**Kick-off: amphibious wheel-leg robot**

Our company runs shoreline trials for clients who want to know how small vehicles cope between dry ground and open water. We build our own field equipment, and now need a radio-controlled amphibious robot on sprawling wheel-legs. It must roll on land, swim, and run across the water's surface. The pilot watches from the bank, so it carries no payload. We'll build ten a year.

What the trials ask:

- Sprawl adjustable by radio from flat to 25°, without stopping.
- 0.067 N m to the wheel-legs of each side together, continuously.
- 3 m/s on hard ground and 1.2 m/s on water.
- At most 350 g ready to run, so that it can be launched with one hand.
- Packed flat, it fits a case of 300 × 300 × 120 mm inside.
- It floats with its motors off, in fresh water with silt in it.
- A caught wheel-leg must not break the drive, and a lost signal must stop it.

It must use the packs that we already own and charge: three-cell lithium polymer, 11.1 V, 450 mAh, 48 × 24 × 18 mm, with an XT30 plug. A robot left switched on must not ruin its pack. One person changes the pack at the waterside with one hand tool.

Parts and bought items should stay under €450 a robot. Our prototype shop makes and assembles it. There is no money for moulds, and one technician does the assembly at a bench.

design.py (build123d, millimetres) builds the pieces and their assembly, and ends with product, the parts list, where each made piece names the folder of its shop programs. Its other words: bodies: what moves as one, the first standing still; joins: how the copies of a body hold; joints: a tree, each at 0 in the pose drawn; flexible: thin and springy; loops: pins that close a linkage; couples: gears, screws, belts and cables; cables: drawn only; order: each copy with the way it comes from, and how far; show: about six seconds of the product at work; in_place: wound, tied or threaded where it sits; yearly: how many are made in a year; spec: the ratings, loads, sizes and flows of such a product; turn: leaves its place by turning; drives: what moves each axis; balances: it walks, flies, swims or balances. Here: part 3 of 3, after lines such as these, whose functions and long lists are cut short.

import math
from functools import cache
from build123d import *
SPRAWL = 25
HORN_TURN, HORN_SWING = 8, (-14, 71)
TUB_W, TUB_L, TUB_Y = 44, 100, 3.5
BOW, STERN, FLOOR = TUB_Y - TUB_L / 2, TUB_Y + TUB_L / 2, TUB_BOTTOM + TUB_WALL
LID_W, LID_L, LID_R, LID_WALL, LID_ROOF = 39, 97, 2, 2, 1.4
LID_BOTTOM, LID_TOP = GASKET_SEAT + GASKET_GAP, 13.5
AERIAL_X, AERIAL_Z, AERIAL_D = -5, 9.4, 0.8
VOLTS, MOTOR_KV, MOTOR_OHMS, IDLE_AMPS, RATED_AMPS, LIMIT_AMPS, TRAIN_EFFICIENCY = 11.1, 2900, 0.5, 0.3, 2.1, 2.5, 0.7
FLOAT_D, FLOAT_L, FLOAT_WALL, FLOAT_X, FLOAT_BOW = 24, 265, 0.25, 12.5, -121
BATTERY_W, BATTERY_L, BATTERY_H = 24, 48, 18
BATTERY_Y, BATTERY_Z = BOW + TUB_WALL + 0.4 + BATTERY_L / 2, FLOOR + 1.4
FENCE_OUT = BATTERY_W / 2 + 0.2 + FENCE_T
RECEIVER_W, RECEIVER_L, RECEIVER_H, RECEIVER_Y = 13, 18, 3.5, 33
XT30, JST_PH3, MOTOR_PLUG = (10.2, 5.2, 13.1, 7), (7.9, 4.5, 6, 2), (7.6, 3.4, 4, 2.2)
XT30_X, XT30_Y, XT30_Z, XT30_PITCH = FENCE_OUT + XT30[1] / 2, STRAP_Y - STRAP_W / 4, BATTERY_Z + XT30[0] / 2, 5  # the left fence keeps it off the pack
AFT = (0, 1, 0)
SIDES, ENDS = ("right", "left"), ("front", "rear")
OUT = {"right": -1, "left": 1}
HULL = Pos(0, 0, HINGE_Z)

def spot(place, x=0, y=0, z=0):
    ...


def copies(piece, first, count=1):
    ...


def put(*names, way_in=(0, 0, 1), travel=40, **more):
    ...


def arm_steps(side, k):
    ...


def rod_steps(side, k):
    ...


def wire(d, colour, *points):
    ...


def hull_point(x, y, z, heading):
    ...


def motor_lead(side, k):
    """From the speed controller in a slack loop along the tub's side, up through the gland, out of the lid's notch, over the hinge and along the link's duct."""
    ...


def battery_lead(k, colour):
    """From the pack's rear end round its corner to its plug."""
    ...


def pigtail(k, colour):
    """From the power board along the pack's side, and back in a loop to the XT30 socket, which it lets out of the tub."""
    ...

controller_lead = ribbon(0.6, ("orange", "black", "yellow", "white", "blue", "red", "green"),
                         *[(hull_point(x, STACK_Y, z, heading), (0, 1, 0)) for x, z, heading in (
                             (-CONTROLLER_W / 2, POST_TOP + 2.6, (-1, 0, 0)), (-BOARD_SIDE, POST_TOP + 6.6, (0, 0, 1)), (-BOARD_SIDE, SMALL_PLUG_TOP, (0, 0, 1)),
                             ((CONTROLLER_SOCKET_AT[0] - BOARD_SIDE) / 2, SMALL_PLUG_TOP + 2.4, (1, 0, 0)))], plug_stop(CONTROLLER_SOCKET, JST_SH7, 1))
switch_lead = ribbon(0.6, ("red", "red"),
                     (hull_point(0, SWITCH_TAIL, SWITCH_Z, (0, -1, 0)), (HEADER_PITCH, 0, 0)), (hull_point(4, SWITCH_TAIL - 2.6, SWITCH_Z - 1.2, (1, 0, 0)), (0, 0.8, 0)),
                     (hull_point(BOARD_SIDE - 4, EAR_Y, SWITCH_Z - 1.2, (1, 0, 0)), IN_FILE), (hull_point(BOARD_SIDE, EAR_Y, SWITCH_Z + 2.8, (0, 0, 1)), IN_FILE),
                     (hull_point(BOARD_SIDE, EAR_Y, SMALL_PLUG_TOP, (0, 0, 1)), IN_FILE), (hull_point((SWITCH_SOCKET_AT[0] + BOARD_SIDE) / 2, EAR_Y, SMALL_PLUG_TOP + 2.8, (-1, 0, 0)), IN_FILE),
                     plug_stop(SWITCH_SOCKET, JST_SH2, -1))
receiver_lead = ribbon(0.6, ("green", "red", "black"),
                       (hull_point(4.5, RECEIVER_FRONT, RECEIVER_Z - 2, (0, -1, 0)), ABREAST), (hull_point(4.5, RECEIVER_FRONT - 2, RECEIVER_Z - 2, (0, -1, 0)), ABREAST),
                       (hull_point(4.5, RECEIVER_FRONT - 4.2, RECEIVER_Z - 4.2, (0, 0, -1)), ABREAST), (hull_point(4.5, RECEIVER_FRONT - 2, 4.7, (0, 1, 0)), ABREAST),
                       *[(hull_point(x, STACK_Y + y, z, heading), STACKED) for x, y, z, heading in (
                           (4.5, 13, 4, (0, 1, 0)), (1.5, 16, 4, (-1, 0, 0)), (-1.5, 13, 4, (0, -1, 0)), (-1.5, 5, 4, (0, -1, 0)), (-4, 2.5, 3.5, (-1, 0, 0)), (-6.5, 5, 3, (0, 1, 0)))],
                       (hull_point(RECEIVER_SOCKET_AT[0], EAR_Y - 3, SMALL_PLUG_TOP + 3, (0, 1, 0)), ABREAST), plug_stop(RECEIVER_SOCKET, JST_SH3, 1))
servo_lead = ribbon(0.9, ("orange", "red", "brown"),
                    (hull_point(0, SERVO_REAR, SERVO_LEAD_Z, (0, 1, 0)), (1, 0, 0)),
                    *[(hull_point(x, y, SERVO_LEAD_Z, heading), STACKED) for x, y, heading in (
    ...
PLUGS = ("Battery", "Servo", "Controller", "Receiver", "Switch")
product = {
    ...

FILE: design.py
    # 11.1 V: battery, 20 A -> XT30 -> 20 AWG pigtail -> 10 A fuse -> cut-off transistor on the power board -> pin header -> dual speed controller, and the 5 V converter.
    # Right and left motor, 2.1 A rated: three 24 AWG leads each from their half of the speed controller. No brake, no encoder.
    #   It holds each motor to 2.5 A and drops a stalled one, so a caught blade puts 12 N and 25 MPa on the acetal teeth, and the fuse sees 5.7 A at most.
    # 5 V, 2 A: step-down converter on the power board -> servo (1 A stalled, own potentiometer), flight controller (0.2 A), receiver (0.05 A).
    # Signals: receiver -> power board -> flight controller, which carries the gyroscope and reads the battery's voltage;
    #   flight controller -> power board -> servo and speed controller. All boards are lacquered against damp.
    # The fuse guards the pack against a short. The speed controller stops the motors at 10.2 V; under 9.8 V the power board's voltage detector
    #   opens the transistor and drops every load, leaving 26 microamps, until the pack gives 10.9 V again.
    # Stop: the power switch in the stern opens the same transistor, so the hull is closed and linked up dead. The transmitter's arming switch or a lost signal cuts both motors.
    "cables": [
        *[motor_lead(side, k) for side in SIDES for k in (-1, 0, 1)],
        battery_lead(1, "red"), battery_lead(-1, "black"), pigtail(1, "red"), pigtail(-1, "black"),
        *switch_lead, *controller_lead, *receiver_lead, *servo_lead,
        wire(AERIAL_D, "grey", hull_point(AERIAL_X, RECEIVER_Y + RECEIVER_L / 2, AERIAL_Z, (0, 1, 0)), hull_point(AERIAL_X, TUB_Y + LID_L / 2 - LID_WALL, AERIAL_Z, (0, 1, 0)),
             hull_point(AERIAL_X, TUB_Y + LID_L / 2, AERIAL_Z, (0, 1, 0)), hull_point(AERIAL_X, STERN + 4, LID_TOP + 5, (0, 0.3, 1)), hull_point(AERIAL_X, STERN + 15, LID_TOP + 10, (0, 1, 0))),
    ],
    "order": [
        put("Tub-1"), put(*copies("Lid insert", 1, 4), travel=10), put(*copies("Post insert", 1, 4)),
        *[step for k, side in enumerate(SIDES, 1) for step in ({"group": f"{side} arm", "steps": arm_steps(side, k)}, put(f"@{side} arm", way_in=(OUT[side], 0, 0), travel=20))],
        put(*copies("Hinge axle", 1, 2), way_in=(0, -1, 0), travel=105),
        put("Hinge screw-1", "Hinge screw-3", way_in=(0, -1, 0), travel=10), put("Hinge screw-2", "Hinge screw-4", way_in=AFT, travel=10),
        {"put": ["Power switch-1"], "path": [[0, -14, 0], [0, 0, 40]]}, put("Switch boot-1", way_in=AFT, travel=12),
        put("Flight controller-1"), put(*copies("Spacer", 1, 4)),
        {"group": "power board", "steps": [put("Power board-1"), put(*[f"{name} socket-1" for name in PLUGS[1:]], travel=10), put("Speed controller-1", travel=10)]},
        {"put": ["@power board"], "path": [[0, 0, 3], [0, -3, 0], [0, 0, 40]]}, put(*copies("Stack screw", 1, 4)),
        # Each motor's plug goes down through its gland; then the bung is slipped round the leads and pressed home
        *[{"put": [f"Motor plug-{k}"], "path": [[OUT[side] * 5, 0, 0], [0, 0, 20]]} for k, side in enumerate(SIDES, 1)], put(*copies("Cable bung", 1, 2), travel=10),
        put(*[f"{name} plug-1" for name in PLUGS[1:]], travel=20),
        {"put": ["Battery-1"], "turn": {"at": spot(HULL, 0, BATTERY_Y - BATTERY_L / 2, BATTERY_Z + BATTERY_H), "axis": [1, 0, 0], "angle": 2.5}, "path": [[0, 7.4, 0], [0, 0, 40]]},
        {"group": "XT30", "steps": [put("Battery socket-1"), put("Battery plug-1", way_in=AFT, travel=10)]},
        {"put": ["@XT30"], "turn": {"at": spot(HULL, FENCE_OUT, XT30_Y, XT30_Z + XT30[0] / 2), "axis": list(AFT), "angle": -8}, "path": [[-1.8, -2, 13], [-0.6, 0, 0], [-3, 0, 20]]},
        {"put": ["Battery strap-1"], "in_place": "threaded"},
        put("Gasket-1", travel=20),
        {"group": "lid", "steps": [put("Lid-1"), put("Servo case-1", "Servo output-1"), put(*copies("Servo screw", 1, 2), way_in=(0, 0, -1), travel=25), put(*copies("Servo nut", 1, 2), travel=10),
                                   put("Servo seal-1", way_in=(0, 0, -1), travel=15), put("Aerial seal-1", way_in=(0, -1, 0), travel=8),
                                   put("Receiver tape-1", way_in=(0, 0, -1), travel=10), put("Receiver-1", way_in=(0, 0, -1), travel=10)]},
        put("@lid"), put(*copies("Lid screw", 1, 4), travel=20),
        put("Servo horn-1", travel=10), put("Horn screw-1", travel=10),
        *[step for k, side in enumerate(SIDES, 1) for step in rod_steps(side, k)],
        {"group": "float holder", "steps": [put("Float holder-1"), put(*copies("Float liner", 1, 2), way_in=AFT, travel=10)]},
        put("@float holder", way_in=AFT, travel=65), put(*copies("Float", 1, 2), way_in=(0, -1, 0), travel=200),
    ],
    "show": [
        {"move": {"right front propeller": -360, "left front propeller": 360}, "seconds": 1.5, "steady": True},
        {"move": {"horn": HORN_SWING[1], "right front propeller": -720, "left front propeller": 720}, "seconds": 1.5},
        {"move": {"horn": 0, "right front propeller": -1080, "left front propeller": 1080}, "seconds": 1.5},
        {"move": {"right front propeller": -1440, "left front propeller": 720}, "seconds": 1.5, "steady": True},
    ],
    "spec": {
        "grams": 246,
        "volts": VOLTS, "size": [None, FLOAT_L, None],
        "work": [{"drive": "horn", "by": "motor", "out": "right arm", "travel": SPRAWL, "newtons": 220, "rated": 310}],
        "loads": [{"joint": f"{side} front propeller", "newton_metres": 0.067} for side in SIDES],
    },
}
